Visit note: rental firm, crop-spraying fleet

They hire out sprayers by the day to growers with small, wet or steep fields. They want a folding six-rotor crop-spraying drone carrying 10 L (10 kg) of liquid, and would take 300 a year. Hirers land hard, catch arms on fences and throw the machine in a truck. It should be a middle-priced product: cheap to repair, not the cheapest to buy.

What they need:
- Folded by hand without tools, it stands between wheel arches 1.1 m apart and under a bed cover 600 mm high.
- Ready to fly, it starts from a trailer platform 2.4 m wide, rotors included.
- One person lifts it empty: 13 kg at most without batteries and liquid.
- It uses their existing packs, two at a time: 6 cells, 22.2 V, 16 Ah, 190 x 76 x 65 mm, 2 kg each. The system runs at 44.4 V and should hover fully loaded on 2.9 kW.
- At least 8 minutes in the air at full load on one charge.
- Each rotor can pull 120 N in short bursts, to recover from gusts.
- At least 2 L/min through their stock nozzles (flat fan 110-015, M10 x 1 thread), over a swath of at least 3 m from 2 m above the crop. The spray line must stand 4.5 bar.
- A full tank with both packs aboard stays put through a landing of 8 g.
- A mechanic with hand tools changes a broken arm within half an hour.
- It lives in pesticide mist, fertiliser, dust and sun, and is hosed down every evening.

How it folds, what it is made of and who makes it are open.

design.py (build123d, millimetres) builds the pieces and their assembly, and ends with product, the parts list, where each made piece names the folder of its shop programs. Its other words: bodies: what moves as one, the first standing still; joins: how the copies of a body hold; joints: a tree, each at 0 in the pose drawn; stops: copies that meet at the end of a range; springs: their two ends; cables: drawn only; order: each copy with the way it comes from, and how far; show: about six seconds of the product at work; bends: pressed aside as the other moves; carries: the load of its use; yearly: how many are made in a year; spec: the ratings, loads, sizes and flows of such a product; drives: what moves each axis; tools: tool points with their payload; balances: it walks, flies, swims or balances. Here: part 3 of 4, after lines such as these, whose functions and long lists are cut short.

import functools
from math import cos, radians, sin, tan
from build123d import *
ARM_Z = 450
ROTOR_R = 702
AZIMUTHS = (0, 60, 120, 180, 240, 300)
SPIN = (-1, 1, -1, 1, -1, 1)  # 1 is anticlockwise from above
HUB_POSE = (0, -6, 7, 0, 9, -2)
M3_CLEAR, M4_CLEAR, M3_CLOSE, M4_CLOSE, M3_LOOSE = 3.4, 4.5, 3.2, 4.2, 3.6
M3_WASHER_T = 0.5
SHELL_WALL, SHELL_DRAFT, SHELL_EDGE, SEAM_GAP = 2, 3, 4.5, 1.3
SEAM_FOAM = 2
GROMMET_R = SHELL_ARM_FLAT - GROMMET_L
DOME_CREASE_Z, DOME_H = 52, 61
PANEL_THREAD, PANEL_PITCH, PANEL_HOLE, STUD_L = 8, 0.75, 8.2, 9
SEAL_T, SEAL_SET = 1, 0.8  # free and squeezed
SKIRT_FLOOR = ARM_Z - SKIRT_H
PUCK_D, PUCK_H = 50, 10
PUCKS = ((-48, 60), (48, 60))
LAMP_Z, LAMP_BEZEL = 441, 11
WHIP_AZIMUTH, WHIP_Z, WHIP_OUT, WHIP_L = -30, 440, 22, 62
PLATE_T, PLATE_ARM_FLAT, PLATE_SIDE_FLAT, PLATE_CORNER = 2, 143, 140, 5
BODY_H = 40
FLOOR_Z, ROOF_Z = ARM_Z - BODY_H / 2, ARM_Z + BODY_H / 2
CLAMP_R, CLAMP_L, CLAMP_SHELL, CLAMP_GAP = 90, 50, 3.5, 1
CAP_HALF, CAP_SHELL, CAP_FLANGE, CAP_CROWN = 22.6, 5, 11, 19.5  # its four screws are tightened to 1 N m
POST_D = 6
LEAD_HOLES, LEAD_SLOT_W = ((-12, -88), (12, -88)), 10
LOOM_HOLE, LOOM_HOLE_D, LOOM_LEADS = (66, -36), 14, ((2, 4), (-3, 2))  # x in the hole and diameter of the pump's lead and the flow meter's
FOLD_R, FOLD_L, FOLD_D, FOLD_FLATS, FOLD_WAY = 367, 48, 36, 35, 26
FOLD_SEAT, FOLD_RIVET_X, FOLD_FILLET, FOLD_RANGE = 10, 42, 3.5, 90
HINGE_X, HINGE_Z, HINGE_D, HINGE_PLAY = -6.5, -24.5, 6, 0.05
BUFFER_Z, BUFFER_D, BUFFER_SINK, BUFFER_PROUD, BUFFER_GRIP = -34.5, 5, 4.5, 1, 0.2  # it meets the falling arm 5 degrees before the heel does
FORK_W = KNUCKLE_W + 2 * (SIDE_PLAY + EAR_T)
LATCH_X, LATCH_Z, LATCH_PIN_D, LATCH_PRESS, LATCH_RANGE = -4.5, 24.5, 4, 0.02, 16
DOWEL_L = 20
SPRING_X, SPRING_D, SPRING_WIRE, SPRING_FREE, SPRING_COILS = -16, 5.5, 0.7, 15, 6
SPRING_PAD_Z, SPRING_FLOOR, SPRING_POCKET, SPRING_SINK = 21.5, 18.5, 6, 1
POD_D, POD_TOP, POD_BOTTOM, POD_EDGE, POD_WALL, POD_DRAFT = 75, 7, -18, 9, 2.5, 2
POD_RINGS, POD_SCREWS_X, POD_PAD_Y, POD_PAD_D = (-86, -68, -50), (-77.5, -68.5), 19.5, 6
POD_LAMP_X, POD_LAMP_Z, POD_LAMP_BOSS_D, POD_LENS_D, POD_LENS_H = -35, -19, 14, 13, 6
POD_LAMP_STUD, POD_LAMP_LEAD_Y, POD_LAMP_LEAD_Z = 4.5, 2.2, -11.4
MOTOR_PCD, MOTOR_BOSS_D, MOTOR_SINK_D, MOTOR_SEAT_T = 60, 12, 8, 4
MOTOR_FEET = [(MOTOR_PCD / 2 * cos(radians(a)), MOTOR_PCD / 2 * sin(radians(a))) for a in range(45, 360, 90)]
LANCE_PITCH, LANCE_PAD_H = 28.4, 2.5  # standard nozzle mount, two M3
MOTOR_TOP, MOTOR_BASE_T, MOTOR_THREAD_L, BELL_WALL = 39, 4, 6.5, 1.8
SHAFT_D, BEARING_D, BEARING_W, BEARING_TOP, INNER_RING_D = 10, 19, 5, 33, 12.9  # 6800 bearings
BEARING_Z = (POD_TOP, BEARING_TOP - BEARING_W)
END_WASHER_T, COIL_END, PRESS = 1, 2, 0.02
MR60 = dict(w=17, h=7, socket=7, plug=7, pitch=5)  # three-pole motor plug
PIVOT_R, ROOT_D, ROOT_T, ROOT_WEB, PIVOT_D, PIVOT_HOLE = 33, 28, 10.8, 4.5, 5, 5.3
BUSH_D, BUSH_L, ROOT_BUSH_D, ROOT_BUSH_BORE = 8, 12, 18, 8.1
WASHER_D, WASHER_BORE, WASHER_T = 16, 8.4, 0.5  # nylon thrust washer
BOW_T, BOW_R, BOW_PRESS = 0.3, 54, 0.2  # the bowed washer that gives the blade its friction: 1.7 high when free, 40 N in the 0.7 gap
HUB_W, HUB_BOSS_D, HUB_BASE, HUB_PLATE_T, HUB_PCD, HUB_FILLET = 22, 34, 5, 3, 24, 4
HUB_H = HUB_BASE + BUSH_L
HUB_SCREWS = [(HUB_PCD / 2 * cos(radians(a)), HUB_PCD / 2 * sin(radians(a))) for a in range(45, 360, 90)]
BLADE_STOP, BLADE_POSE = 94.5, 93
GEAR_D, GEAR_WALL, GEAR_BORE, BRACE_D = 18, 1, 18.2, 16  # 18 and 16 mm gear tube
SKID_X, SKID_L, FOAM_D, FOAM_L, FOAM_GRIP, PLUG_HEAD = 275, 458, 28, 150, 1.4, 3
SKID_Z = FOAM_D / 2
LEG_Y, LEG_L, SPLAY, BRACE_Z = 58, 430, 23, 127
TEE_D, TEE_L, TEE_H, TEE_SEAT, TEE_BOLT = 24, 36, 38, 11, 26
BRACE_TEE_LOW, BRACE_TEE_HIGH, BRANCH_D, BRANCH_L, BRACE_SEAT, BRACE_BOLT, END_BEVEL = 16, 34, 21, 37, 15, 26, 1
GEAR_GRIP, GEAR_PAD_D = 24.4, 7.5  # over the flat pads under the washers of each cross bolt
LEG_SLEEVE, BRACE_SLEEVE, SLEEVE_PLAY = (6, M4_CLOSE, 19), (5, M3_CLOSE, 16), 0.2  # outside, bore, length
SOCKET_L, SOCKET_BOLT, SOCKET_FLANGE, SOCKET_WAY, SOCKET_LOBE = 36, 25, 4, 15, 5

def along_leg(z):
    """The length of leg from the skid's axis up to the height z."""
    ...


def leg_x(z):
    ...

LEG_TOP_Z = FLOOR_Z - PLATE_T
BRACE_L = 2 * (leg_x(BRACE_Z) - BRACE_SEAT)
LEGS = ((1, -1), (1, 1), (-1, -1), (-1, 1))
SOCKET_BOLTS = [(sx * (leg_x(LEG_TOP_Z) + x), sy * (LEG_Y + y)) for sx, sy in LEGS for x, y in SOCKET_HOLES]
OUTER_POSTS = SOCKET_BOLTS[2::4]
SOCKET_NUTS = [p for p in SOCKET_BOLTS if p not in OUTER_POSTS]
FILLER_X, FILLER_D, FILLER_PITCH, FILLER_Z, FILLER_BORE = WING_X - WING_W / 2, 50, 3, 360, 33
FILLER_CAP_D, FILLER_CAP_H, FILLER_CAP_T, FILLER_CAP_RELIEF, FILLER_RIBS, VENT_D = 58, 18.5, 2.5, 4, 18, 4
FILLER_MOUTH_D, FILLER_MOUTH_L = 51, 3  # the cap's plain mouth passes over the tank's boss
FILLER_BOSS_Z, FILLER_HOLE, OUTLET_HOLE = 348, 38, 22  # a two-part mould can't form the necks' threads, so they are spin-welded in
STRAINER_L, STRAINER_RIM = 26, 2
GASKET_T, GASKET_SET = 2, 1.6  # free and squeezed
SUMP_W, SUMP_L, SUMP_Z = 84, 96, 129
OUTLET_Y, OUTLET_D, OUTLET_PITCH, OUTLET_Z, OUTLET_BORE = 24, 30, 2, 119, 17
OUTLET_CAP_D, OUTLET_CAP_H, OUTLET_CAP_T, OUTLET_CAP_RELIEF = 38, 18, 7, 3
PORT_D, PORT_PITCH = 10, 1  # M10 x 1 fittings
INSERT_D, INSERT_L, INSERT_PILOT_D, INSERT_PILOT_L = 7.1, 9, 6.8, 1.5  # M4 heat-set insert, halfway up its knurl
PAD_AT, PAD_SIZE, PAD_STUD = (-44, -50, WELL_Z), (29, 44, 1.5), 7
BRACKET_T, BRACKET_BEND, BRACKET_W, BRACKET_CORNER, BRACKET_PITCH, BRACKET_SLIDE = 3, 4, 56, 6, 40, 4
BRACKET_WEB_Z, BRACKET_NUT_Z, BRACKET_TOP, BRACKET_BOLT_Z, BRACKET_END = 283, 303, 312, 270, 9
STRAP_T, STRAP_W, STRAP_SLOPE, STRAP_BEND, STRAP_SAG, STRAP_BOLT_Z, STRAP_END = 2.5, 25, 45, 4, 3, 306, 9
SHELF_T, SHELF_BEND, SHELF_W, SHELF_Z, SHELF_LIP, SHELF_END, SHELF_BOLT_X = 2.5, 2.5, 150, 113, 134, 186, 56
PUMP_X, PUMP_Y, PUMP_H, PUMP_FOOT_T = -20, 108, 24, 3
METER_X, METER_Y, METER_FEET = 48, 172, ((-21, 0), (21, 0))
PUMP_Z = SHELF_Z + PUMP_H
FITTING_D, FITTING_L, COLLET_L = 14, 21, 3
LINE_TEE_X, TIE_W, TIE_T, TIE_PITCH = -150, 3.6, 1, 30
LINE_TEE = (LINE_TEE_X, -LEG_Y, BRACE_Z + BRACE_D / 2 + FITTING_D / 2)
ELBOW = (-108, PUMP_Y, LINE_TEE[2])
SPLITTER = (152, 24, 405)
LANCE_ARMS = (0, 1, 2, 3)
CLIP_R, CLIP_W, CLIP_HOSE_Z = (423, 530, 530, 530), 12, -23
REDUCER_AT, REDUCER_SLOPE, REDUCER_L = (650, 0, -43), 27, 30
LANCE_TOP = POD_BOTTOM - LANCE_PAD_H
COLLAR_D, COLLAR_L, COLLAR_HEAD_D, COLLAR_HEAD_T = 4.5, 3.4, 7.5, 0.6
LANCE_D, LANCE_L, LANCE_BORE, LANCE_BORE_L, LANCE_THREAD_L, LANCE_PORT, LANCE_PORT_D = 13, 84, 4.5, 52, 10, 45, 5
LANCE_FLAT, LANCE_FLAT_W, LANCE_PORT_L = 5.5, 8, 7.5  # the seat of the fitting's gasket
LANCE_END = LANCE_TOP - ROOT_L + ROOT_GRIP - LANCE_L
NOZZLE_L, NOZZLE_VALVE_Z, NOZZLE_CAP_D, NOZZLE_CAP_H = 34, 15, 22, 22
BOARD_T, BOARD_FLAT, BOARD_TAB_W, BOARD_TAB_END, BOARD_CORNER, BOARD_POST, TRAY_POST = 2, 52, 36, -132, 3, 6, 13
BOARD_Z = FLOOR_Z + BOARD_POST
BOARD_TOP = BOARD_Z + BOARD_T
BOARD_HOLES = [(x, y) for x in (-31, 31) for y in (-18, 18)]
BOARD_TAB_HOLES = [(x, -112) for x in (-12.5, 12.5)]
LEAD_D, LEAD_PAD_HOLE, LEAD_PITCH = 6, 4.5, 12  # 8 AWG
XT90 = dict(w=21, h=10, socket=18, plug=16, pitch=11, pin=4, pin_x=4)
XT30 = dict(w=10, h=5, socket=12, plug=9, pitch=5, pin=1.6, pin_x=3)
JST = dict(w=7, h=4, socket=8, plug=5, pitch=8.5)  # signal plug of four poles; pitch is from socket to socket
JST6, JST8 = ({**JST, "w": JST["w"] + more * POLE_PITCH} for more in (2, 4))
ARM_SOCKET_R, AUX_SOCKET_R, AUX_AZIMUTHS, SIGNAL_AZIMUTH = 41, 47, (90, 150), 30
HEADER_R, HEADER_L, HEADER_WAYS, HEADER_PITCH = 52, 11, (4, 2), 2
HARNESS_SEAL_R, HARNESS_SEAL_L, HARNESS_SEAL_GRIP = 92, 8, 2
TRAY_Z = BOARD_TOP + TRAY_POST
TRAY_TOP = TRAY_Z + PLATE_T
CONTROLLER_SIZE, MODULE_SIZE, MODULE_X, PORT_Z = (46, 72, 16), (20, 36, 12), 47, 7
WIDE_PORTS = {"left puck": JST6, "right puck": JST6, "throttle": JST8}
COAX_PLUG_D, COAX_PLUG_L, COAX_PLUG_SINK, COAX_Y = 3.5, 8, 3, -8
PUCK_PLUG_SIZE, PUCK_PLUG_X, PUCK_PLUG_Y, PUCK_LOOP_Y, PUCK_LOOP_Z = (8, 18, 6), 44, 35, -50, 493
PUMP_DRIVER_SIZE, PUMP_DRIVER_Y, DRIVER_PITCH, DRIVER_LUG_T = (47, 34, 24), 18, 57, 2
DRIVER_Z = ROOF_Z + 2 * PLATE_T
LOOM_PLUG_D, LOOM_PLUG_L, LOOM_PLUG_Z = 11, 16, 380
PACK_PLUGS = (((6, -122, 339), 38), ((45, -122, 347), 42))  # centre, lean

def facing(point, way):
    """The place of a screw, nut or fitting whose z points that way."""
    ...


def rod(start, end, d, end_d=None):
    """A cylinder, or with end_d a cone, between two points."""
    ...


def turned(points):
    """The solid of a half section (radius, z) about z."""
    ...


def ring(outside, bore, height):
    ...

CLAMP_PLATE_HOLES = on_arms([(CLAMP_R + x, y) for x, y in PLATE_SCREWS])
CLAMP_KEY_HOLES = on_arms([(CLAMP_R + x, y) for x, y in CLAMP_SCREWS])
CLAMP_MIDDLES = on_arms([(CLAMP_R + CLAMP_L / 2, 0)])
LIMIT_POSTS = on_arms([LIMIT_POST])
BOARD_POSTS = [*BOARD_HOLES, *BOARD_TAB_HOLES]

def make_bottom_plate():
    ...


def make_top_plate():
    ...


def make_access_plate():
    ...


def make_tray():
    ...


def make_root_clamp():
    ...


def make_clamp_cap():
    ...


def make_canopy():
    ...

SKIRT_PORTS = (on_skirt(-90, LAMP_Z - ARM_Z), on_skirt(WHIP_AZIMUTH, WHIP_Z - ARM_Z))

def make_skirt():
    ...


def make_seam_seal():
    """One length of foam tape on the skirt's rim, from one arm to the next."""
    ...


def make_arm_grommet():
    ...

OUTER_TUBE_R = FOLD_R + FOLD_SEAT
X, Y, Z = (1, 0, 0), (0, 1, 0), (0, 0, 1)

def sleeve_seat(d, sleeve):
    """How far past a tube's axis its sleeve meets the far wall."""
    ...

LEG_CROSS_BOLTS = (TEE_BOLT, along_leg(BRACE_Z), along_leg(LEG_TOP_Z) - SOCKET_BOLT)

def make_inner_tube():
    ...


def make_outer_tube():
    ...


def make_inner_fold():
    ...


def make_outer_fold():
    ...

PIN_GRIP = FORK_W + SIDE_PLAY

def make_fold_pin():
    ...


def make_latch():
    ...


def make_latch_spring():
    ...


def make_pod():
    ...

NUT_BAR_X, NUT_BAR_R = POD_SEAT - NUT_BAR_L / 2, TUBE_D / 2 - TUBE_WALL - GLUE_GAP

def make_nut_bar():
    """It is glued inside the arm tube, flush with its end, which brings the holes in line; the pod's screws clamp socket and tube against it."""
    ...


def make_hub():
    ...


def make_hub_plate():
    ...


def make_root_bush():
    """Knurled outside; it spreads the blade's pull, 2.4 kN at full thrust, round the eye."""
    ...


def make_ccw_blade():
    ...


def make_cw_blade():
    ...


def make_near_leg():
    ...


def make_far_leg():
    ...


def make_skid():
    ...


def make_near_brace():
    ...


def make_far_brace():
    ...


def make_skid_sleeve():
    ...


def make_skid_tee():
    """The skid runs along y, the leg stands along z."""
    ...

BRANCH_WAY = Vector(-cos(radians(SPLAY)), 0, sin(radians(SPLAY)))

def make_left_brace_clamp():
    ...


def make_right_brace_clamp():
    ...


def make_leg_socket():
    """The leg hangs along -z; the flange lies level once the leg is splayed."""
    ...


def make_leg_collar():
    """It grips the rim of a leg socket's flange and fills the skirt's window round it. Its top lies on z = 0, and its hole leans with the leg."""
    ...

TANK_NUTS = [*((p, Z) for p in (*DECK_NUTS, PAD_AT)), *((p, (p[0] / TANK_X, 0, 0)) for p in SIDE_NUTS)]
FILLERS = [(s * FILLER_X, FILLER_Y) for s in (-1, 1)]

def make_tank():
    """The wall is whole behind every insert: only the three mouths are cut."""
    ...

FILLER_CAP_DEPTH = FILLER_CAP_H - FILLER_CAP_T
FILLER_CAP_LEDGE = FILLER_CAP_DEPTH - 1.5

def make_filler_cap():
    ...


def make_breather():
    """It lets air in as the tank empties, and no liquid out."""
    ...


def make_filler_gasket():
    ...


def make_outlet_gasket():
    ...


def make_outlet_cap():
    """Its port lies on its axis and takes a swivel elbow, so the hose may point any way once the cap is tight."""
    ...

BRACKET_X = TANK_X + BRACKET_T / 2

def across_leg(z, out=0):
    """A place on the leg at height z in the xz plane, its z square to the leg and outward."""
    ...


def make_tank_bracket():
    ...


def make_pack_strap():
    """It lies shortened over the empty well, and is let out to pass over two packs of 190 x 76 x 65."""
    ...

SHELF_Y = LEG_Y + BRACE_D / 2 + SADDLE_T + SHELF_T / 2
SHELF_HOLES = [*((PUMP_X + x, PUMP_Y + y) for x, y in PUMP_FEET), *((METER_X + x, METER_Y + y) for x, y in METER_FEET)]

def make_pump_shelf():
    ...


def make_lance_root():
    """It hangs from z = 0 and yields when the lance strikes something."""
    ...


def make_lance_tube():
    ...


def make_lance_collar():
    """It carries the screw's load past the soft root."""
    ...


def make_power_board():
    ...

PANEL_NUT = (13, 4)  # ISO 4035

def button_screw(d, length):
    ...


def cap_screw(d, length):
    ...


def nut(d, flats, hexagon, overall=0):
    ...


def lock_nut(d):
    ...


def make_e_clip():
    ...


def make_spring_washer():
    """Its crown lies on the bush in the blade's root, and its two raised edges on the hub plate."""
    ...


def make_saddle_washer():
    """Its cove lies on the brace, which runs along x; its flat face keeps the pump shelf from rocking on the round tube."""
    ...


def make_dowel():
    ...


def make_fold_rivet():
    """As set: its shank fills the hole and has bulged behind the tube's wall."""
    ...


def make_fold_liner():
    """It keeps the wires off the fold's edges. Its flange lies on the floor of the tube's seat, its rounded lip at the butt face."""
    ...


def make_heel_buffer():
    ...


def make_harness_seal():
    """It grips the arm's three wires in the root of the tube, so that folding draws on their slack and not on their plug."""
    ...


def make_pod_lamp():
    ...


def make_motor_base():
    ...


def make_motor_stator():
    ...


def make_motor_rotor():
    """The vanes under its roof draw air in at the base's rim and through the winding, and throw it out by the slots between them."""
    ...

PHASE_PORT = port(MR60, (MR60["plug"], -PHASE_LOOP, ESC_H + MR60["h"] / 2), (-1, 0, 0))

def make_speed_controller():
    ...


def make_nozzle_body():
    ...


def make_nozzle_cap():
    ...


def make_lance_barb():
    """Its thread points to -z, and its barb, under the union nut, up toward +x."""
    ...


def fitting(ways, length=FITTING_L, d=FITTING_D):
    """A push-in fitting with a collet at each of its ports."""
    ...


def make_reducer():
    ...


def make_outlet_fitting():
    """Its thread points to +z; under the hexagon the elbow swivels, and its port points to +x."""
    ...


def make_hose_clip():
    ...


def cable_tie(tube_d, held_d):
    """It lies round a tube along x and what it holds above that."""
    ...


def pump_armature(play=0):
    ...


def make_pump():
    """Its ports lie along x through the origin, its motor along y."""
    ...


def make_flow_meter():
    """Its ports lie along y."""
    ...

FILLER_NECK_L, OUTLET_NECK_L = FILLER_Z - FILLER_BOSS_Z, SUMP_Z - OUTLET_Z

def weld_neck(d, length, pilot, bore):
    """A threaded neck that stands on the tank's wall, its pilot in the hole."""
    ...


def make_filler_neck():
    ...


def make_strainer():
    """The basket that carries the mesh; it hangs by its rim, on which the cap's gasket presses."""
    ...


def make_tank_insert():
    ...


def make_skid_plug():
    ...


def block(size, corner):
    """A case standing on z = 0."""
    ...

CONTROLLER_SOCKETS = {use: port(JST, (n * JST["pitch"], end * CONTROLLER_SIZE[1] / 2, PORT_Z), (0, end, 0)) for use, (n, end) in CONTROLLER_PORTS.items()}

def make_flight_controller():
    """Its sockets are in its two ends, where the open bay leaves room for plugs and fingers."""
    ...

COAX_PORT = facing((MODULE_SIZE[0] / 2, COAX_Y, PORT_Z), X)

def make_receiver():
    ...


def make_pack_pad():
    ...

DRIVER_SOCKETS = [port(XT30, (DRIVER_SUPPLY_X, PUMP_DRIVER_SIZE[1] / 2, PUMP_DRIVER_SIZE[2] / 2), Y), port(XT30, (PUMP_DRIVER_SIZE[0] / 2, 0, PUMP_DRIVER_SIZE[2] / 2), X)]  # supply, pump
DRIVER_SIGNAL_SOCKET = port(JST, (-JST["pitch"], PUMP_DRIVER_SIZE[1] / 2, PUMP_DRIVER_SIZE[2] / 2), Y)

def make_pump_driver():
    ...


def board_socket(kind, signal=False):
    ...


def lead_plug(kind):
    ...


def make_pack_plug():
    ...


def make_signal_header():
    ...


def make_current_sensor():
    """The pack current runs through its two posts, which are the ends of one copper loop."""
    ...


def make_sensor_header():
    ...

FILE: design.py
def make_puck():
    with BuildPart() as puck:
        Cylinder(PUCK_D / 2, PUCK_H, align=(Align.CENTER, Align.CENTER, Align.MIN))
        fillet(puck.edges().sort_by(Axis.Z)[-1], 4)
        add(rod((0, 0, -STUD_L), (0, 0, 0), PANEL_THREAD))
    return puck.part


def make_lamp():
    with BuildPart() as lamp:
        add(turned([(0, -STUD_L), (PANEL_THREAD / 2, -STUD_L), (PANEL_THREAD / 2, 0), (LAMP_BEZEL / 2, 0), (LAMP_BEZEL / 2, 1), (4, 2.5), (0, 2.5)]))
        with Locations((0, 0, 1.5)):
            Sphere(2.8)
    return lamp.part


def make_whip():
    """Its stud points to -z; beyond the knuckle it hangs plumb."""
    knuckle, down = Vector(0, 0, WHIP_OUT), Vector(0, -cos(radians(SHELL_DRAFT)), sin(radians(SHELL_DRAFT)))
    with BuildPart() as whip:
        add([rod((0, 0, -STUD_L), (0, 0, 0), PANEL_THREAD), rod((0, 0, 0), (0, 0, 3), 11), rod((0, 0, 3), (0, 0, WHIP_OUT + 4), 8)])
        add(rod(knuckle, knuckle + down * WHIP_L, 7, 4.5))
    return whip.part


def make_loom_plug():
    r, h = LOOM_PLUG_D / 2, LOOM_PLUG_L / 2
    return turned([(0, -h), (r - 1, -h), (r, 1 - h), (r, 2.5), (r - 0.5, 2.5), (r - 0.5, 3), (r, 3), (r, h - 1), (r - 1, h), (0, h)])


def cable_grommet(width, stretch, leads):
    """It is pushed in from below until its lip springs out over the bottom plate, and grips each lead: (x, y, d)."""
    top = FLOOR_Z - SKIRT_FLOOR
    with BuildPart() as part:
        for more, low, high in ((3, -1.5, 0), (0.8, 0, top), (2, top, top + 1.2)):
            with BuildSketch(Plane.XY.offset(low)):
                SlotCenterToCenter(stretch, width + more, rotation=90) if stretch else Circle((width + more) / 2)
            extrude(amount=high - low)
        for x, y, d in leads:
            with Locations((x, y)):
                Hole(d / 2)
    return part.part


# ======== Places
UP, DOWN = (0, 0, 1), (0, 0, -1)
ARMS = [Pos(0, 0, ARM_Z) * Rot(0, 0, a) for a in AZIMUTHS]
FOLDS = [arm * Pos(FOLD_R, 0, 0) for arm in ARMS]
PODS = [arm * Pos(ROTOR_R, 0, 0) for arm in ARMS]
ROTORS = [pod * Rot(0, 0, a) for pod, a in zip(PODS, HUB_POSE)]
PIVOTS = [[rotor * Pos(0, s * PIVOT_R, MOTOR_TOP + HUB_BASE) for s in (1, -1)] for rotor in ROTORS]
BLADES = [[pivot * Pos(0, 0, WASHER_T + ROOT_T / 2) * Rot(0, 0, s * (90 + BLADE_POSE)) for pivot, s in zip(pair, (1, -1))] for pair in PIVOTS]
LANCES = [PODS[k] for k in LANCE_ARMS]
SIDES = {1: Rot(0, 0, 0), -1: Rot(0, 0, 180)}
# Each leg's frame stands on the skid's axis, z up the leg and x outward.
LEG_FRAMES = [SIDES[sx] * Pos(SKID_X, sx * sy * LEG_Y, SKID_Z) * Rot(0, -SPLAY, 0) for sx, sy in LEGS]
SKID_FRAMES = [side * Pos(SKID_X, 0, SKID_Z) * Rot(0, -SPLAY, 0) for side in SIDES.values()]
LEG_PLANES = [SIDES[sx] * Pos(0, sx * sy * LEG_Y, 0) for sx, sy in LEGS]
SKIRT, CANOPY = Pos(0, 0, ARM_Z), Pos(0, 0, ARM_Z)
ON_BOARD = Pos(0, 0, BOARD_TOP)
CONTROLLER, RECEIVER, DRIVER = Pos(0, 0, TRAY_TOP), Pos(MODULE_X, 0, TRAY_TOP), Pos(0, PUMP_DRIVER_Y, DRIVER_Z)
OUTLET_CAP_Z = OUTLET_Z - GASKET_SET - OUTLET_CAP_T
PACK_PLUG_FRAMES = [Plane(centre, x_dir=(sin(radians(a)), 0, -cos(radians(a))), z_dir=(0, -1, 0)).location for centre, a in PACK_PLUGS]
REDUCERS = [ARMS[k] * facing(REDUCER_AT, (cos(radians(REDUCER_SLOPE)), 0, -sin(radians(REDUCER_SLOPE)))) for k in LANCE_ARMS]
BARBS = [lance * Plane((-LANCE_FLAT, 0, LANCE_END + LANCE_PORT), x_dir=Z, z_dir=(-1, 0, 0)).location for lance in LANCES]


def each(frames, *places):
    return [frame * place for frame in frames for place in places]


def at(points, z, way=UP):
    return [facing((x, y, z), way) for x, y in points]


def cross(x, z, reach):
    """A fastener across a tube: on the +y side for a positive reach."""
    return facing((x, reach, z), (0, reach, 0))


def gear_pads(s):
    """The seats of each leg's five cross bolts, on the side s: skid tee, brace clamp, brace, socket and skid."""
    branch, reach = BRANCH_WAY * BRACE_BOLT, s * GEAR_GRIP / 2
    spots = ((0, LEG_CROSS_BOLTS[0]), (0, LEG_CROSS_BOLTS[1]), (branch.X, LEG_CROSS_BOLTS[1] + branch.Z))
    outward = [facing((reach, 0, z), (s, 0, 0)) for z in (LEG_CROSS_BOLTS[2], 0)]
    return [frame * place for frame, (sx, sy) in zip(LEG_FRAMES, LEGS) for place in (*(cross(x, z, sx * sy * reach) for x, z in spots), *outward)]


FLIP = Rot(180, 0, 0)
ON_WASHER = Pos(0, 0, M3_WASHER_T)
LEG_SLEEVES = [place * Pos(0, 0, -sleeve_seat(GEAR_D, LEG_SLEEVE)) for place in each(LEG_PLANES, across_leg(BRACKET_BOLT_Z)) + each(LEG_PLANES[::2], across_leg(STRAP_BOLT_Z))]
BRACE_SLEEVES = [facing((s * SHELF_BOLT_X, LEG_Y + sleeve_seat(BRACE_D, BRACE_SLEEVE), BRACE_Z), (0, -1, 0)) for s in (-1, 1)]
COLLARS = each(LANCES, *at([(0, s * LANCE_PITCH / 2) for s in (-1, 1)], LANCE_TOP - COLLAR_L, DOWN))
LOOM_SEAT = LEG_FRAMES[0] * Pos(0, 0, along_leg(LOOM_PLUG_Z))
LOOM_PLUG = LOOM_SEAT * Pos(0, -(GEAR_D + LOOM_PLUG_D) / 2, 0)
PANELS = each([CANOPY], *at(PUCKS, DOME_H)) + each([SKIRT], *SKIRT_PORTS)
PLACES = {
    "Bottom plate": [Pos(0, 0, FLOOR_Z - PLATE_T)],
    "Top plate": [Pos(0, 0, ROOF_Z)],
    "Access plate": [Pos(0, 0, ROOF_Z + PLATE_T)],
    "Tray": [Pos(0, 0, TRAY_Z)],
    "Root clamp": each(ARMS, Pos(CLAMP_R, 0, 0)),
    "Clamp cap": each(ARMS, Pos(CLAMP_R, 0, 0)),
    "Limit post": at(LIMIT_POSTS, FLOOR_Z),
    "Outer post": at(OUTER_POSTS, FLOOR_Z),
    "Bottom screw": at([*CLAMP_PLATE_HOLES, *LIMIT_POSTS], FLOOR_Z - PLATE_T, DOWN),
    "Top screw": at(CLAMP_PLATE_HOLES, ROOF_Z + PLATE_T),
    "Access screw": at(LIMIT_POSTS, ROOF_Z + 2 * PLATE_T),
    "Clamp screw": at(CLAMP_KEY_HOLES, ARM_Z + CLAMP_GAP + CAP_FLANGE),
    "Retaining screw": at(CLAMP_MIDDLES, ARM_Z + CAP_CROWN),
    "Canopy": [CANOPY],
    "Skirt": [SKIRT],
    "Canopy screw": at(OUTER_POSTS, ROOF_Z + PLATE_T + SHELL_WALL),
    "Skirt screw": at(CLAMP_MIDDLES, FLOOR_Z - PLATE_T - SHELL_WALL, DOWN),
    "Seam seal": each(ARMS, Pos(0, 0, -(SEAM_GAP + SEAM_FOAM) / 2)),
    "Arm grommet": each(ARMS, facing((GROMMET_R, 0, 0), X)),
    "Inner tube": each(ARMS, Pos(CLAMP_R, 0, 0)),
    "Outer tube": each(ARMS, Pos(OUTER_TUBE_R, 0, 0)),
    "Inner fold": FOLDS,
    "Outer fold": FOLDS,
    "Inner fold rivet": each(FOLDS, *[cross(-FOLD_RIVET_X, 0, s * FOLD_FLATS / 2) for s in (1, -1)]),
    "Outer fold rivet": each(FOLDS, *[cross(FOLD_RIVET_X, 0, s * FOLD_FLATS / 2) for s in (1, -1)]),
    "Inner fold liner": each(FOLDS, facing((-FOLD_SEAT, 0, 0), (-1, 0, 0))),
    "Outer fold liner": each(FOLDS, facing((FOLD_SEAT, 0, 0), X)),
    "Heel buffer": each(FOLDS, facing((0, 0, BUFFER_Z), X)),
    "Harness seal": each(ARMS, Pos(HARNESS_SEAL_R, 0, 0)),
    "Fold pin": each(FOLDS, cross(HINGE_X, HINGE_Z, FORK_W / 2)),
    "Pin clip": each(FOLDS, Plane((HINGE_X, FORK_W / 2 - PIN_GRIP, HINGE_Z), x_dir=Z, z_dir=(0, -1, 0)).location),
    "Latch": each(FOLDS, Pos(LATCH_X, 0, LATCH_Z)),
    "Latch pin": each(FOLDS, facing((LATCH_X, -DOWEL_L / 2, LATCH_Z), Y)),
    "Latch spring": each(FOLDS, Pos(SPRING_X, 0, SPRING_FLOOR)),
    "Pod": PODS,
    "Pod screw": each(PODS, *[cross(x, 0, s * POD_PAD_Y) for s in (1, -1) for x in POD_SCREWS_X]),
    "Nut bar": each(PODS, *[Pos(NUT_BAR_X, 0, 0) * Rot(a, 0, 0) for a in (0, 180)]),
    "Speed controller": each(PODS, Pos(0, 0, POD_BOTTOM + POD_WALL)),
    "Phase plug": each(PODS, Pos(0, 0, POD_BOTTOM + POD_WALL) * PHASE_PORT),
    "Pod lamp": each(PODS, facing((POD_LAMP_X, 0, POD_LAMP_Z), DOWN)),
    "Motor base": PODS,
    "Motor stator": PODS,
    "Motor rotor": ROTORS,
    "Bearing outer ring": each(PODS, *[Pos(0, 0, z) for z in BEARING_Z]),
    "Bearing inner ring": each(PODS, *[Pos(0, 0, z) for z in BEARING_Z]),
    "Shaft washer": each(PODS, Pos(0, 0, POD_TOP - END_WASHER_T)),
    "Shaft screw": each(PODS, facing((0, 0, POD_TOP - END_WASHER_T), DOWN)),
    "Motor screw": each(PODS, *at(MOTOR_FEET, POD_TOP - MOTOR_SEAT_T, DOWN)),

    "Hub": each(ROTORS, Pos(0, 0, MOTOR_TOP)),
    "Hub plate": each(ROTORS, Pos(0, 0, MOTOR_TOP + HUB_H)),
    "Hub screw": each(ROTORS, *at(HUB_SCREWS, MOTOR_TOP + HUB_H + HUB_PLATE_T)),
    "Pivot screw": each(sum(PIVOTS, []), Pos(0, 0, HUB_H - HUB_BASE + HUB_PLATE_T)),
    "Pivot bush": sum(PIVOTS, []),
    "Blade washer": sum(PIVOTS, []),
    "Spring washer": each(sum(PIVOTS, []), Pos(0, 0, WASHER_T + ROOT_T - BOW_PRESS)),
    "CW blade": sum((pair for pair, spin in zip(BLADES, SPIN) if spin < 0), []),
    "CCW blade": sum((pair for pair, spin in zip(BLADES, SPIN) if spin > 0), []),
    "Root bush": sum(BLADES, []),
    "Lance root": each(LANCES, Pos(0, 0, LANCE_TOP)),
    "Lance collar": COLLARS,
    "Lance screw": each(COLLARS, Pos(0, 0, COLLAR_HEAD_T)),
    "Lance tube": each(LANCES, Pos(0, 0, LANCE_END)),
    "Lance barb": BARBS,
    "Nozzle body": each(LANCES, Pos(0, 0, LANCE_END)),
    "Nozzle cap": each(LANCES, Pos(0, 0, LANCE_END - NOZZLE_L)),
    "Hose clip": [ARMS[k] * Pos(r, 0, 0) for k, r in zip(LANCE_ARMS, CLIP_R)],
    "Reducer": REDUCERS,
    "Near leg": each(LEG_FRAMES[::2], Pos(0, 0, TEE_SEAT) * Rot(0, -90, 0)),
    "Far leg": each(LEG_FRAMES[1::2], Pos(0, 0, TEE_SEAT) * Rot(0, -90, 0)),
    "Skid": each(SKID_FRAMES, Pos(0, -SKID_L / 2, 0) * Rot(0, 0, 90)),
    "Skid sleeve": each(SKID_FRAMES, *[Rot(0, 0, a) * Pos(SKID_L / 2 - FOAM_L, 0, 0) for a in (90, -90)]),
    "Skid plug": each(SKID_FRAMES, *[cross(0, 0, s * SKID_L / 2) for s in (1, -1)]),
    "Skid tee": LEG_FRAMES,
    "Left brace clamp": each(LEG_FRAMES, Pos(0, 0, along_leg(BRACE_Z))),
    "Right brace clamp": each(LEG_FRAMES, Pos(0, 0, along_leg(BRACE_Z))),
    "Leg socket": each(LEG_FRAMES, Pos(0, 0, along_leg(LEG_TOP_Z))),
    "Leg collar": each(LEG_PLANES, Pos(leg_x(LEG_TOP_Z), 0, LEG_TOP_Z)),
    "Near brace": [Pos(-BRACE_L / 2, -LEG_Y, BRACE_Z)],
    "Far brace": [Pos(-BRACE_L / 2, LEG_Y, BRACE_Z)],
    "Head washer": gear_pads(1),
    "Nut washer": gear_pads(-1),
    "Gear bolt": each(gear_pads(1), ON_WASHER),
    "Gear nut": each(gear_pads(-1), ON_WASHER),
    "Socket screw": at(SOCKET_BOLTS, LEG_TOP_Z - SOCKET_FLANGE, DOWN),
    "Socket nut": at(SOCKET_NUTS, FLOOR_Z),
    "Tank": [Pos()],
    "Tank insert": [facing(p, way) for p, way in TANK_NUTS],
    "Filler neck": at(FILLERS, FILLER_BOSS_Z),
    "Strainer": at(FILLERS, FILLER_Z - STRAINER_RIM),
    "Filler cap": at(FILLERS, FILLER_Z + GASKET_SET - FILLER_CAP_DEPTH),
    "Breather": at(FILLERS, FILLER_Z + GASKET_SET + FILLER_CAP_T),
    "Filler gasket": at(FILLERS, FILLER_Z + (GASKET_SET - GASKET_T) / 2),
    "Outlet neck": at([(0, OUTLET_Y)], SUMP_Z, DOWN),
    "Outlet cap": [Pos(0, OUTLET_Y, OUTLET_CAP_Z)],
    "Outlet gasket": [Pos(0, OUTLET_Y, OUTLET_Z - (GASKET_SET + GASKET_T) / 2)],
    "Outlet fitting": [Pos(0, OUTLET_Y, OUTLET_CAP_Z)],
    "Pack pad": [Pos(PAD_AT)],
    "Tank bracket": LEG_PLANES,
    "Tank screw": each(LEG_PLANES, *[facing((BRACKET_X + BRACKET_T / 2, s * BRACKET_PITCH / 2, BRACKET_NUT_Z), X) for s in (-1, 1)]),
    "Pack strap": [Pos(0, -LEG_Y, 0)],
    "Leg sleeve": LEG_SLEEVES,
    "Bracket bolt": each(LEG_SLEEVES, Pos(0, 0, LEG_SLEEVE[2])),
    "Bracket nut": each(LEG_PLANES, across_leg(BRACKET_BOLT_Z, -GEAR_D / 2 - BRACKET_T) * FLIP) + each(LEG_PLANES[::2], across_leg(STRAP_BOLT_Z, -GEAR_D / 2 - STRAP_T) * FLIP),
    "Pump shelf": [Pos()],
    "Shelf bolt": [facing((s * SHELF_BOLT_X, SHELF_Y + SHELF_T / 2, BRACE_Z), Y) for s in (-1, 1)],
    "Brace sleeve": BRACE_SLEEVES,
    "Saddle washer": [Plane((s * SHELF_BOLT_X, LEG_Y, BRACE_Z), x_dir=X, z_dir=Y).location for s in (-1, 1)],
    "Shelf nut": each(BRACE_SLEEVES, Pos(0, 0, BRACE_SLEEVE[2])),
    "Pump": [Pos(PUMP_X, PUMP_Y, PUMP_Z)],
    "Pump rotor": [Pos(PUMP_X, PUMP_Y, PUMP_Z)],
    "Flow meter": [Pos(METER_X, METER_Y, PUMP_Z)],
    "Pump screw": at(SHELF_HOLES, SHELF_Z + PUMP_FOOT_T),
    "Pump nut": at(SHELF_HOLES, SHELF_Z - SHELF_T, DOWN),
    "Hose tee": [Pos(LINE_TEE), *[Plane((s * SPLITTER[0], *SPLITTER[1:]), x_dir=(-0.3, s, 0), z_dir=(-s, -0.3, 0)).location for s in (1, -1)]],
    "Hose elbow": [Pos(ELBOW)],
    "Cable tie": [Pos(LINE_TEE_X + s * TIE_PITCH / 2, -LEG_Y, BRACE_Z) for s in (-1, 1)],
    "Power board": [Pos(0, 0, BOARD_Z)],
    "Board spacer": at(BOARD_POSTS, FLOOR_Z),
    "Board screw": at(BOARD_POSTS, FLOOR_Z - PLATE_T, DOWN),
    "Board nut": at(BOARD_TAB_HOLES, BOARD_TOP),
    "Tray post": at(BOARD_HOLES, BOARD_TOP),
    "Tray screw": at(BOARD_HOLES, TRAY_TOP),
    "Arm socket": [ON_BOARD * Rot(0, 0, a) * Pos(ARM_SOCKET_R, 0, XT90["h"] / 2) for a in AZIMUTHS],
    "Aux socket": [ON_BOARD * Rot(0, 0, a) * Pos(AUX_SOCKET_R, 0, XT30["h"] / 2) for a in AUX_AZIMUTHS],
    "Signal header": [ON_BOARD * Rot(0, 0, SIGNAL_AZIMUTH) * Pos(HEADER_R, 0, 0)],
    "Current sensor": [ON_BOARD],
    "Sensor header": [ON_BOARD],
    "Pack plug": PACK_PLUG_FRAMES,
    "Lead grommet": at(LEAD_HOLES, SKIRT_FLOOR),
    "Loom grommet": at([LOOM_HOLE], SKIRT_FLOOR),
    "Flight controller": [CONTROLLER],
    "Signal plug": [CONTROLLER * place for use, place in CONTROLLER_SOCKETS.items() if use not in WIDE_PORTS],
    "Puck signal plug": [CONTROLLER * CONTROLLER_SOCKETS[use] for use in ("left puck", "right puck")],
    "Throttle plug": [CONTROLLER * CONTROLLER_SOCKETS["throttle"]],
    "Power module": [Pos(-MODULE_X, 0, TRAY_TOP)],
    "Receiver": [RECEIVER],
    "Antenna plug": [RECEIVER * COAX_PORT],
    "Pump driver": [DRIVER],
    "Driver plug": each([DRIVER], *DRIVER_SOCKETS),
    "Driver signal plug": [DRIVER * DRIVER_SIGNAL_SOCKET],
    "Puck plug": [Pos(s * PUCK_PLUG_X, PUCK_PLUG_Y, DRIVER_Z) for s in (-1, 1)],
    "Loom plug": [LOOM_PLUG],
    "Loom tie": [LOOM_SEAT * Plane((0, 0, 0), x_dir=UP, z_dir=(0, -1, 0)).location],
    "Antenna puck": each(PANELS[:2], Pos(0, 0, SEAL_SET)),
    "Status lamp": [PANELS[2] * Pos(0, 0, SEAL_SET)],
    "Whip antenna": [PANELS[3] * Pos(0, 0, SEAL_SET)],
    "Panel seal": each(PANELS, Pos(0, 0, (SEAL_SET - SEAL_T) / 2)),
    "Panel nut": each(PANELS, facing((0, 0, -SHELL_WALL), DOWN)),
}
PLACES["Arm plug"], PLACES["Aux plug"] = PLACES["Arm socket"], PLACES["Aux socket"]


def copies(name, piece):
    return [place * piece for place in PLACES[name]]


if __name__ == "__main__":
    assembly = Compound(children=[
        *copies("Bottom plate", make_bottom_plate()),  # Bottom plate
        *copies("Top plate", make_top_plate()),  # Top plate
        *copies("Access plate", make_access_plate()),  # Access plate
        *copies("Tray", make_tray()),  # Tray
        *copies("Root clamp", make_root_clamp()),  # Root clamp
        *copies("Clamp cap", make_clamp_cap()),  # Clamp cap
        *copies("Limit post", ring(POST_D, 3, BODY_H)),  # Limit post
        *copies("Outer post", ring(POST_D, 3, BODY_H)),  # Outer post
        *copies("Bottom screw", button_screw(3, 10)),  # Bottom screw
        *copies("Top screw", button_screw(3, 10)),  # Top screw
        *copies("Access screw", button_screw(3, 10)),  # Access screw
        *copies("Clamp screw", cap_screw(3, 20)),  # Clamp screw
        *copies("Retaining screw", cap_screw(3, 10)),  # Retaining screw
        *copies("Canopy", make_canopy()),  # Canopy
        *copies("Skirt", make_skirt()),  # Skirt
        *copies("Canopy screw", button_screw(3, 10)),  # Canopy screw
        *copies("Skirt screw", button_screw(3, 8)),  # Skirt screw
        *copies("Seam seal", make_seam_seal()),  # Seam seal
        *copies("Arm grommet", make_arm_grommet()),  # Arm grommet
        *copies("Inner tube", make_inner_tube()),  # Inner tube
        *copies("Outer tube", make_outer_tube()),  # Outer tube
        *copies("Inner fold", make_inner_fold()),  # Inner fold
        *copies("Outer fold", make_outer_fold()),  # Outer fold
        *copies("Inner fold rivet", make_fold_rivet()),  # Inner fold rivet
        *copies("Outer fold rivet", make_fold_rivet()),  # Outer fold rivet
        *copies("Inner fold liner", make_fold_liner()),  # Inner fold liner
        *copies("Outer fold liner", make_fold_liner()),  # Outer fold liner
        *copies("Heel buffer", make_heel_buffer()),  # Heel buffer
        *copies("Harness seal", make_harness_seal()),  # Harness seal
        *copies("Fold pin", make_fold_pin()),  # Fold pin
        *copies("Pin clip", make_e_clip()),  # Pin clip
        *copies("Latch", make_latch()),  # Latch
        *copies("Latch pin", make_dowel()),  # Latch pin
        *copies("Latch spring", make_latch_spring()),  # Latch spring
        *copies("Pod", make_pod()),  # Pod
        *copies("Pod screw", button_screw(3, 10)),  # Pod screw
        *copies("Nut bar", make_nut_bar()),  # Nut bar
        *copies("Speed controller", make_speed_controller()),  # Speed controller
        *copies("Phase plug", lead_plug(MR60)),  # Phase plug
        *copies("Pod lamp", make_pod_lamp()),  # Pod lamp
        *copies("Motor base", make_motor_base()),  # Motor base
        *copies("Motor stator", make_motor_stator()),  # Motor stator
        *copies("Motor rotor", make_motor_rotor()),  # Motor rotor
        *copies("Bearing outer ring", ring(BEARING_D, INNER_RING_D + 0.5, BEARING_W)),  # Bearing outer ring
        *copies("Bearing inner ring", ring(INNER_RING_D, SHAFT_D, BEARING_W)),  # Bearing inner ring
        *copies("Shaft washer", ring(12, 4.3, END_WASHER_T)),  # Shaft washer
        *copies("Shaft screw", button_screw(4, 10)),  # Shaft screw
        *copies("Motor screw", cap_screw(4, 10)),  # Motor screw
        *copies("Hub", make_hub()),  # Hub
        *copies("Hub plate", make_hub_plate()),  # Hub plate
        *copies("Hub screw", button_screw(3, 25)),  # Hub screw
        *copies("Pivot screw", cap_screw(PIVOT_D, 20)),  # Pivot screw
        *copies("Pivot bush", ring(BUSH_D, PIVOT_D + 0.1, BUSH_L)),  # Pivot bush
        *copies("Blade washer", ring(WASHER_D, WASHER_BORE, WASHER_T)),  # Blade washer
        *copies("Spring washer", make_spring_washer()),  # Spring washer
        *copies("CW blade", make_cw_blade()),  # CW blade
        *copies("CCW blade", make_ccw_blade()),  # CCW blade
        *copies("Root bush", make_root_bush()),  # Root bush
        *copies("Lance root", make_lance_root()),  # Lance root
        *copies("Lance collar", make_lance_collar()),  # Lance collar
        *copies("Lance screw", button_screw(3, 8)),  # Lance screw
        *copies("Lance tube", make_lance_tube()),  # Lance tube
        *copies("Lance barb", make_lance_barb()),  # Lance barb
        *copies("Nozzle body", make_nozzle_body()),  # Nozzle body
        *copies("Nozzle cap", make_nozzle_cap()),  # Nozzle cap
        *copies("Hose clip", make_hose_clip()),  # Hose clip
        *copies("Reducer", make_reducer()),  # Reducer
        *copies("Near leg", make_near_leg()),  # Near leg
        *copies("Far leg", make_far_leg()),  # Far leg
        *copies("Skid", make_skid()),  # Skid
        *copies("Skid sleeve", make_skid_sleeve()),  # Skid sleeve
        *copies("Skid plug", make_skid_plug()),  # Skid plug
        *copies("Skid tee", make_skid_tee()),  # Skid tee
        *copies("Left brace clamp", make_left_brace_clamp()),  # Left brace clamp
        *copies("Right brace clamp", make_right_brace_clamp()),  # Right brace clamp
        *copies("Leg socket", make_leg_socket()),  # Leg socket
        *copies("Leg collar", make_leg_collar()),  # Leg collar
        *copies("Near brace", make_near_brace()),  # Near brace
        *copies("Far brace", make_far_brace()),  # Far brace
        *copies("Gear bolt", button_screw(3, 30)),  # Gear bolt
        *copies("Gear nut", lock_nut(3)),  # Gear nut
        *copies("Head washer", ring(7, M3_CLOSE, M3_WASHER_T)),  # Head washer
        *copies("Nut washer", ring(7, M3_CLOSE, M3_WASHER_T)),  # Nut washer
        *copies("Socket screw", button_screw(3, 12)),  # Socket screw
        *copies("Socket nut", lock_nut(3)),  # Socket nut
        *copies("Tank", make_tank()),  # Tank
        *copies("Tank insert", make_tank_insert()),  # Tank insert
        *copies("Filler neck", make_filler_neck()),  # Filler neck
        *copies("Strainer", make_strainer()),  # Strainer
        *copies("Outlet neck", weld_neck(OUTLET_D, OUTLET_NECK_L, OUTLET_HOLE, OUTLET_BORE)),  # Outlet neck
        *copies("Filler cap", make_filler_cap()),  # Filler cap
        *copies("Breather", make_breather()),  # Breather
        *copies("Filler gasket", make_filler_gasket()),  # Filler gasket
        *copies("Outlet cap", make_outlet_cap()),  # Outlet cap
        *copies("Outlet gasket", make_outlet_gasket()),  # Outlet gasket
        *copies("Outlet fitting", make_outlet_fitting()),  # Outlet fitting
        *copies("Pack pad", make_pack_pad()),  # Pack pad
        *copies("Tank bracket", make_tank_bracket()),  # Tank bracket
        *copies("Tank screw", button_screw(4, 10)),  # Tank screw
        *copies("Pack strap", make_pack_strap()),  # Pack strap
        *copies("Leg sleeve", ring(*LEG_SLEEVE)),  # Leg sleeve
        *copies("Bracket bolt", button_screw(4, 30)),  # Bracket bolt
        *copies("Bracket nut", lock_nut(4)),  # Bracket nut
        *copies("Pump shelf", make_pump_shelf()),  # Pump shelf
        *copies("Shelf bolt", button_screw(3, 30)),  # Shelf bolt
        *copies("Brace sleeve", ring(*BRACE_SLEEVE)),  # Brace sleeve
        *copies("Saddle washer", make_saddle_washer()),  # Saddle washer
        *copies("Shelf nut", lock_nut(3)),  # Shelf nut
        *copies("Pump", make_pump()),  # Pump
        *copies("Pump rotor", pump_armature()),  # Pump rotor
        *copies("Flow meter", make_flow_meter()),  # Flow meter
        *copies("Pump screw", button_screw(3, 10)),  # Pump screw
        *copies("Pump nut", lock_nut(3)),  # Pump nut
        *copies("Hose tee", fitting([X, (-1, 0, 0), Y])),  # Hose tee
        *copies("Hose elbow", fitting([X, (0, -1, 0)])),  # Hose elbow
        *copies("Cable tie", cable_tie(BRACE_D, FITTING_D)),  # Cable tie
        *copies("Power board", make_power_board()),  # Power board
        *copies("Board spacer", ring(POST_D, M3_CLOSE, BOARD_POST)),  # Board spacer
        *copies("Board screw", button_screw(3, 16)),  # Board screw
        *copies("Board nut", lock_nut(3)),  # Board nut
        *copies("Tray post", ring(POST_D, 3, TRAY_POST)),  # Tray post
        *copies("Tray screw", button_screw(3, 8)),  # Tray screw
        *copies("Arm socket", board_socket(XT90, signal=True)),  # Arm socket
        *copies("Arm plug", lead_plug(XT90)),  # Arm plug
        *copies("Aux socket", board_socket(XT30)),  # Aux socket
        *copies("Aux plug", lead_plug(XT30)),  # Aux plug
        *copies("Signal header", make_signal_header()),  # Signal header
        *copies("Current sensor", make_current_sensor()),  # Current sensor
        *copies("Sensor header", make_sensor_header()),  # Sensor header
        *copies("Pack plug", make_pack_plug()),  # Pack plug
        *copies("Lead grommet", cable_grommet(LEAD_SLOT_W, LEAD_PITCH, [(0, s * LEAD_PITCH / 2, LEAD_D) for s in (1, -1)])),  # Lead grommet
        *copies("Loom grommet", cable_grommet(LOOM_HOLE_D, 0, [(x, 0, d) for x, d in LOOM_LEADS])),  # Loom grommet
        *copies("Flight controller", make_flight_controller()),  # Flight controller
        *copies("Signal plug", lead_plug(JST)),  # Signal plug
        *copies("Puck signal plug", lead_plug(JST6)),  # Puck signal plug
        *copies("Throttle plug", lead_plug(JST8)),  # Throttle plug
        *copies("Power module", block(MODULE_SIZE, 2)),  # Power module
        *copies("Receiver", make_receiver()),  # Receiver
        *copies("Antenna plug", rod((0, 0, -COAX_PLUG_SINK), (0, 0, COAX_PLUG_L - COAX_PLUG_SINK), COAX_PLUG_D + PRESS)),  # Antenna plug
        *copies("Pump driver", make_pump_driver()),  # Pump driver
        *copies("Driver plug", lead_plug(XT30)),  # Driver plug
        *copies("Driver signal plug", lead_plug(JST)),  # Driver signal plug
        *copies("Puck plug", block(PUCK_PLUG_SIZE, 1)),  # Puck plug
        *copies("Loom plug", make_loom_plug()),  # Loom plug
        *copies("Loom tie", cable_tie(GEAR_D, LOOM_PLUG_D)),  # Loom tie
        *copies("Antenna puck", make_puck()),  # Antenna puck
        *copies("Status lamp", make_lamp()),  # Status lamp
        *copies("Whip antenna", make_whip()),  # Whip antenna
        *copies("Panel seal", ring(LAMP_BEZEL, PANEL_THREAD, SEAL_T)),  # Panel seal
        *copies("Panel nut", nut(PANEL_THREAD, *PANEL_NUT)),  # Panel nut
    ])


# ======== The product
def named(name, *numbers):
    """The names of a piece's copies: all, or those with these numbers (from 0)."""
    return [f"{name}-{n + 1}" for n in numbers or range(len(PLACES[name]))]


def share(name, k, of=6):
    """The copies of a piece that belong to the k-th arm, lance, leg or side."""
    count = len(PLACES[name]) // of
    return named(name, *range(k * count, (k + 1) * count))


def spot(frame, x=0, y=0, z=0):
    return [round(v, 3) for v in (frame * Pos(x, y, z)).position]


def way_of(frame, x=0, y=0, z=0):
    return [round(v, 5) for v in (frame * Pos(x, y, z)).position - frame.position]


def thread(d, pitch, start, end, male=False):
    return {"male": male, "d": d, "pitch": pitch, "from": list(start), "to": list(end)}


def made(folder, material, finish, **more):
    return {"folder": folder, "material": material, "finish": finish, **more}


def bought(what, finish, material, grams, **more):
    return {"bought": what, "finish": finish, "material": material, "grams": grams, **more}


def stock(what, finish="stainless steel"):
    return {"bought": what, "finish": finish, "material": "stainless steel 304"}


ALU, SHEET, NYLON, LAMINATE = "aluminium 6061-T6", "aluminium 5052-H32", "PA6-GF30", "phenolic laminate"
BLACK, POWDER = "#141416 anodised aluminium", "#141416 paint"
PLASTIC, WHITE, MILKY, ORANGE = "#141416 plastic", "#f4f4f6 plastic", "#e2e3e6 plastic", "#e0902a plastic"
MOTOR = "outrunner motor 6615 with a fan in its bell, coated windings and sealed bearings, 180 rpm/V, 52 V 80 A"
PUMP = "diaphragm pump with brushed motor 12 V 25 W, 4 L/min in free flow, 0.45 MPa at shut-off, push-in ports for 8 mm hose"
NOZZLE = "flat-fan spray nozzle 110-015 with strainer and anti-drip valve, sealant-coated M10x1"
TIE = "cable tie 3.6 x 140"
PANEL_STUD = [thread(PANEL_THREAD, PANEL_PITCH, (0, 0, 0), (0, 0, -STUD_L), True)]
# Every screw that has no lock nut goes in with medium-strength thread locker, which is listed as no join
PIECES = {
    "Bottom plate": made("bottom_plate", "aluminium 7075-T6", BLACK),
    "Top plate": made("top_plate", "aluminium 7075-T6", BLACK),
    "Access plate": made("access_plate", LAMINATE, PLASTIC),
    "Tray": made("tray", LAMINATE, PLASTIC),
    "Root clamp": made("root_clamp", ALU, BLACK),
    "Clamp cap": made("clamp_cap", ALU, BLACK),
    "Canopy": made("canopy", "ASA", WHITE),
    "Skirt": made("skirt", "ASA", WHITE),
    "Arm grommet": made("arm_grommet", "rubber EPDM", "black rubber"),
    "Inner tube": made("inner_tube", ALU, BLACK),
    "Outer tube": made("outer_tube", ALU, BLACK),
    "Inner fold": made("inner_fold", ALU, BLACK),
    "Outer fold": made("outer_fold", ALU, BLACK),
    "Fold pin": made("fold_pin", "stainless steel 420", "stainless steel"),
    "Latch": made("latch", ALU, BLACK),
    "Latch spring": made("latch_spring", "stainless steel 304", "stainless steel"),
    "Pod": made("pod", "aluminium A380", POWDER),
    "Nut bar": made("nut_bar", ALU, BLACK),
    "Hub": made("hub", ALU, BLACK),
    "Hub plate": made("hub_plate", ALU, BLACK),
    "CW blade": made("cw_blade", NYLON, "#2c2f38 plastic"),
    "CCW blade": made("ccw_blade", NYLON, "#2c2f38 plastic"),
    "Root bush": made("root_bush", "brass C360", "brass"),
    "Lance root": made("lance_root", "TPU", "black rubber"),
    "Lance tube": made("lance_tube", ALU, BLACK),
    "Near leg": made("near_leg", ALU, BLACK),
    "Far leg": made("far_leg", ALU, BLACK),
    "Skid": made("skid", ALU, BLACK),
    "Near brace": made("near_brace", ALU, BLACK),
    "Far brace": made("far_brace", ALU, BLACK),
    "Skid sleeve": made("skid_sleeve", "foam", "#45464a rubber"),
    "Skid tee": made("skid_tee", NYLON, PLASTIC),
    "Left brace clamp": made("left_brace_clamp", NYLON, PLASTIC),
    "Right brace clamp": made("right_brace_clamp", NYLON, PLASTIC),
    "Leg socket": made("leg_socket", NYLON, PLASTIC),
    "Leg collar": made("leg_collar", "rubber EPDM", "black rubber"),
    "Tank": made("tank", "HDPE", MILKY),
    "Filler cap": made("filler_cap", "HDPE", MILKY, threads=[thread(FILLER_D, FILLER_PITCH, (0, 0, FILLER_MOUTH_L), (0, 0, FILLER_CAP_LEDGE - FILLER_CAP_RELIEF))]),
    "Filler gasket": made("filler_gasket", "silicone", "white rubber"),
    "Outlet cap": made("outlet_cap", "acetal (POM)", PLASTIC, threads=[thread(OUTLET_D, OUTLET_PITCH, (0, 0, OUTLET_CAP_H), (0, 0, OUTLET_CAP_T + OUTLET_CAP_RELIEF))]),
    "Outlet gasket": made("outlet_gasket", "silicone", "white rubber"),
    "Tank bracket": made("tank_bracket", SHEET, BLACK),
    "Pump shelf": made("pump_shelf", SHEET, BLACK),
    "Power board": made("power_board", "FR4", "green plastic"),
    "Motor base": bought(MOTOR, BLACK, ALU, 55, threads=[thread(4, 0.7, (x, y, POD_TOP), (x, y, POD_TOP + MOTOR_THREAD_L)) for x, y in MOTOR_FEET]),
    "Motor stator": bought(MOTOR, "copper", "copper", 180),
    "Motor rotor": bought(MOTOR, POWDER, "steel C45", 128, threads=[
        thread(4, 0.7, (0, 0, POD_TOP), (0, 0, POD_TOP + 11)), *(thread(3, 0.5, (x, y, MOTOR_TOP), (x, y, MOTOR_TOP - 5.5)) for x, y in HUB_SCREWS)]),
    "Bearing outer ring": {"bought": "BEARING 6800"},
    "Bearing inner ring": {"bought": "BEARING 6800"},
    "Shaft washer": bought("ISO 7093 wide washer 4.3 x 12 x 1", "stainless steel", "stainless steel 304", 0.8),
    "Speed controller": bought("potted field-oriented motor controller 52 V 80 A, with 100 V transistors and a 5 V lamp output", "#1d5c3a plastic", "FR4", 60),
    "Phase plug": bought("keyed three-pole motor plug, 40 A, 80 A peak", "#e8c020 plastic", "PA6", 5),
    "Pod lamp": bought("sealed screw-in LED position lamp M8x0.75, 5 V 0.3 W", "clear", "PC", 2, threads=[thread(PANEL_THREAD, PANEL_PITCH, (0, 0, 0), (0, 0, -POD_LAMP_STUD), True)]),
    "Pump": bought(PUMP, PLASTIC, NYLON, 200),
    "Pump rotor": bought(PUMP, "copper", "steel C45", 70),
    "Flow meter": bought("turbine flow meter 5 V, 0.3 to 6 L/min, push-in ports for 8 mm hose", PLASTIC, "acetal (POM)", 30),
    "Pump driver": bought("potted pump controller, 15 to 60 V in, 12 V 6 A out", PLASTIC, "ABS", 72),
    "Flight controller": bought("flight controller with gyroscopes, accelerometers and barometer, 5 V 2.5 W", "aluminium", ALU, 90),
    "Power module": bought("power module, 60 V in, 5 V 3 A out, fused", PLASTIC, "ABS", 25),
    "Receiver": bought("2.4 GHz radio receiver with telemetry, 5 V 1 W", PLASTIC, "ABS", 18),
    "Antenna puck": bought("satellite receiver puck with compass, 5 V 0.5 W, stud mount", WHITE, "ABS", 35, threads=PANEL_STUD),
    "Status lamp": bought("panel status LED 8 mm, 5 V 0.1 W", "chrome", "brass C360", 4, threads=PANEL_STUD),
    "Whip antenna": bought("2.4 GHz whip antenna, bulkhead mount", PLASTIC, "ABS", 10, threads=PANEL_STUD),
    "Arm socket": bought("XT90 (2+2) board socket, 90 A", "#e8c020 plastic", "PA6", 9),
    "Arm plug": bought("XT90 (2+2) plug, 90 A", "#e8c020 plastic", "PA6", 8),
    "Aux socket": bought("XT30 board socket, 15 A", "#e8c020 plastic", "PA6", 1.5),
    "Aux plug": bought("XT30 plug, 15 A", "#e8c020 plastic", "PA6", 1),
    "Signal header": bought("keyed 2 x 4 header with its plug, 2 mm pitch", "white plastic", "PA6", 1),
    "Current sensor": bought("Hall current sensor ACS772, 400 A, 0.1 milliohm, 5 V", PLASTIC, "copper", 5),
    "Sensor header": bought("keyed 3-pole header with its plug, 2 mm pitch", "white plastic", "PA6", 0.5),
    **{name: bought(f"keyed signal plug with latch, 1.25 mm pitch, {poles} poles", "white plastic", "PA6", 0.3)
       for name, poles in (("Signal plug", 4), ("Driver signal plug", 4), ("Puck signal plug", 6), ("Throttle plug", 8))},
    "Driver plug": bought("XT30 plug, 15 A", "#e8c020 plastic", "PA6", 1),
    "Antenna plug": bought("MMCX coaxial plug", "brass", "brass C360", 0.5),
    "Puck plug": bought("keyed in-line plug and socket with latch, 6 poles", "white plastic", "PA6", 1.5),
    "Harness seal": bought("slit multi-hole cable seal 30 x 8 for a 28 mm bore, for two 4.5 and a 2 mm lead", "black rubber", "rubber EPDM", 5),
    "Heel buffer": bought("conical push-in rubber buffer 5 x 5.5, 90 Shore A", "black rubber", "rubber NBR", 0.2),
    **{name: bought("flanged cable bush for a 26 mm hole, 24 bore", PLASTIC, "PA6", 1) for name in ("Inner fold liner", "Outer fold liner")},
    **{name: bought("ISO 15983 blind rivet 3.2 x 8", "stainless steel", "stainless steel 304", 0.6, set=True) for name in ("Inner fold rivet", "Outer fold rivet")},
    "Pack plug": bought("two-pole anti-spark battery plug with 6 mm contacts, 150 A", ORANGE, "PA6", 15),
    "Lead grommet": bought("strain-relief grommet 22 x 10 for two 6 mm leads", "black rubber", "rubber EPDM", 1.5),
    "Loom grommet": bought("strain-relief grommet 14 for a 4 and a 2 mm lead", "black rubber", "rubber EPDM", 1.5),
    "Loom plug": bought("sealed in-line plug and socket, 5 poles, 60 V 10 A", "#a01820 plastic", "PA6", 4),
    "Loom tie": bought(TIE, PLASTIC, "PA6", 0.5),
    "Seam seal": bought("self-adhesive closed-cell foam tape 2 x 2", "white rubber", "foam", 0.1),
    "Breather": bought("duckbill breather valve, snap-in, 4 mm", "white rubber", "silicone", 0.2),
    "Pack strap": bought("hook-and-loop battery strap 25 x 500 with a non-slip silicone face and two eyelets", "black rubber", "fabric", 15),
    "Pivot bush": bought("plain spacer 5.1 x 8 x 12", "stainless steel", "stainless steel 304", 2.8),
    "Leg sleeve": bought("plain spacer 4.2 x 6 x 19", BLACK, ALU, 0.7),
    "Brace sleeve": bought("plain spacer 3.2 x 5 x 16", BLACK, ALU, 0.5),

    "Saddle washer": bought("saddle washer 3.4 x 12 x 5 for 16 mm tube", BLACK, ALU, 1.6),
    "Lance collar": bought("flanged spacer 3.2 x 4.5 x 3.4", "stainless steel", "stainless steel 304", 0.4),
    "Nozzle body": bought(NOZZLE, PLASTIC, "acetal (POM)", 18, threads=[thread(PORT_D, PORT_PITCH, (0, 0, 0), (0, 0, 8), True)]),
    "Nozzle cap": bought(NOZZLE, "#12805a plastic", "acetal (POM)", 5),
    "Lance barb": bought("swivel push-on fitting M5 with gasket and union nut, for 6 mm hose", "blackened steel", "stainless steel 316", 4, threads=[thread(LANCE_PORT_D, 0.8, (0, 0, 0), (0, 0, -3.5), True)]),
    "Outlet fitting": bought("swivel push-in elbow for 8 mm hose, sealant-coated M10x1", PLASTIC, "acetal (POM)", 9, threads=[thread(PORT_D, PORT_PITCH, (0, 0, 0), (0, 0, OUTLET_CAP_T), True)]),
    # The elbow, the reducers and the two tees under the body hang in their hoses, which are drawn only
    "Hose tee": bought("push-in tee for 8 mm hose", PLASTIC, "acetal (POM)", 12),
    "Hose elbow": bought("push-in elbow for 8 mm hose", PLASTIC, "acetal (POM)", 8),
    "Reducer": bought("push-in reducer, 8 to 6 mm hose", PLASTIC, "acetal (POM)", 5),
    "Hose clip": bought("cable tie with a saddle for 8 mm hose", PLASTIC, "PA6", 2),
    "Cable tie": bought(TIE, PLASTIC, "PA6", 0.5),
    "Skid plug": bought("ribbed end plug for 18 x 1.5 tube", "black rubber", "rubber EPDM", 4),
    "Pack pad": bought("rubber buffer pad with M4 stud", "black rubber", "rubber EPDM", 4, threads=[thread(4, 0.7, (0, 0, 0), (0, 0, -PAD_STUD), True)]),
    "Filler neck": bought("spin-weld tank neck M50x3", MILKY, "HDPE", 12, threads=[thread(FILLER_D, FILLER_PITCH, (0, 0, 0), (0, 0, FILLER_NECK_L), True)]),
    "Outlet neck": bought("spin-weld tank neck M30x2", MILKY, "HDPE", 6, threads=[thread(OUTLET_D, OUTLET_PITCH, (0, 0, 0), (0, 0, OUTLET_NECK_L), True)]),
    "Strainer": bought("filler basket with stainless mesh, 32 mm", "white plastic", "PP", 4),
    "Tank insert": bought("heat-set insert M4 for soft plastics, knurled, 9 long, for a 7 mm hole", "brass", "brass C360", 2, threads=[thread(4, 0.7, (0, 0, 0), (0, 0, -INSERT_L))]),
    "Limit post": bought("round spacer M3 x 40, tapped", "#a01828 paint", ALU, 2.4, threads=[thread(3, 0.5, (0, 0, 0), (0, 0, BODY_H))]),
    "Outer post": bought("round spacer M3 x 40, tapped", "#a01828 paint", ALU, 2.4, threads=[thread(3, 0.5, (0, 0, 0), (0, 0, BODY_H))]),
    "Tray post": bought("round spacer M3 x 13, tapped", "#a01828 paint", ALU, 0.8, threads=[thread(3, 0.5, (0, 0, 0), (0, 0, TRAY_POST))]),
    "Board spacer": bought("plain spacer 3.2 x 6 x 6", "white plastic", "PA6", 0.2),
    "Pin clip": {"bought": "DIN6799 4"},
    "Latch pin": stock("ISO2338 4x20"),
    "Blade washer": bought("nylon thrust washer 8.4 x 16 x 0.5", "white plastic", "PA6", 0.1),
    "Spring washer": bought("curved spring washer 8.4 x 16 x 0.3, 1.7 high, 40 N/mm", "stainless steel", "stainless steel 304", 0.3, flexible=True),
    "Head washer": stock("ISO7089 M3"),
    "Nut washer": stock("ISO7089 M3"),
    "Gear bolt": stock("ISO7380 M3x30"),
    "Panel seal": bought("sealing washer 8 x 11 x 1", "black rubber", "rubber EPDM", 0.1),
    "Panel nut": stock("ISO4035 M8x0.75"),
    "Pivot screw": stock("ISO4762 M5x20", "blackened steel"),
    "Motor screw": stock("ISO4762 M4x10"),
    "Clamp screw": stock("ISO4762 M3x20"),
    "Retaining screw": stock("ISO4762 M3x10"),
    "Socket screw": stock("ISO7380 M3x12"),
    "Board screw": stock("ISO7380 M3x16"),
    "Hub screw": stock("ISO7380 M3x25"),
    "Shelf bolt": stock("ISO7380 M3x30"),
    "Bracket bolt": stock("ISO7380 M4x30", "blackened steel"),
    "Bracket nut": stock("ISO10511 M4"),
    **{name: stock("ISO7380 M3x8") for name in ("Skirt screw", "Lance screw", "Tray screw")},
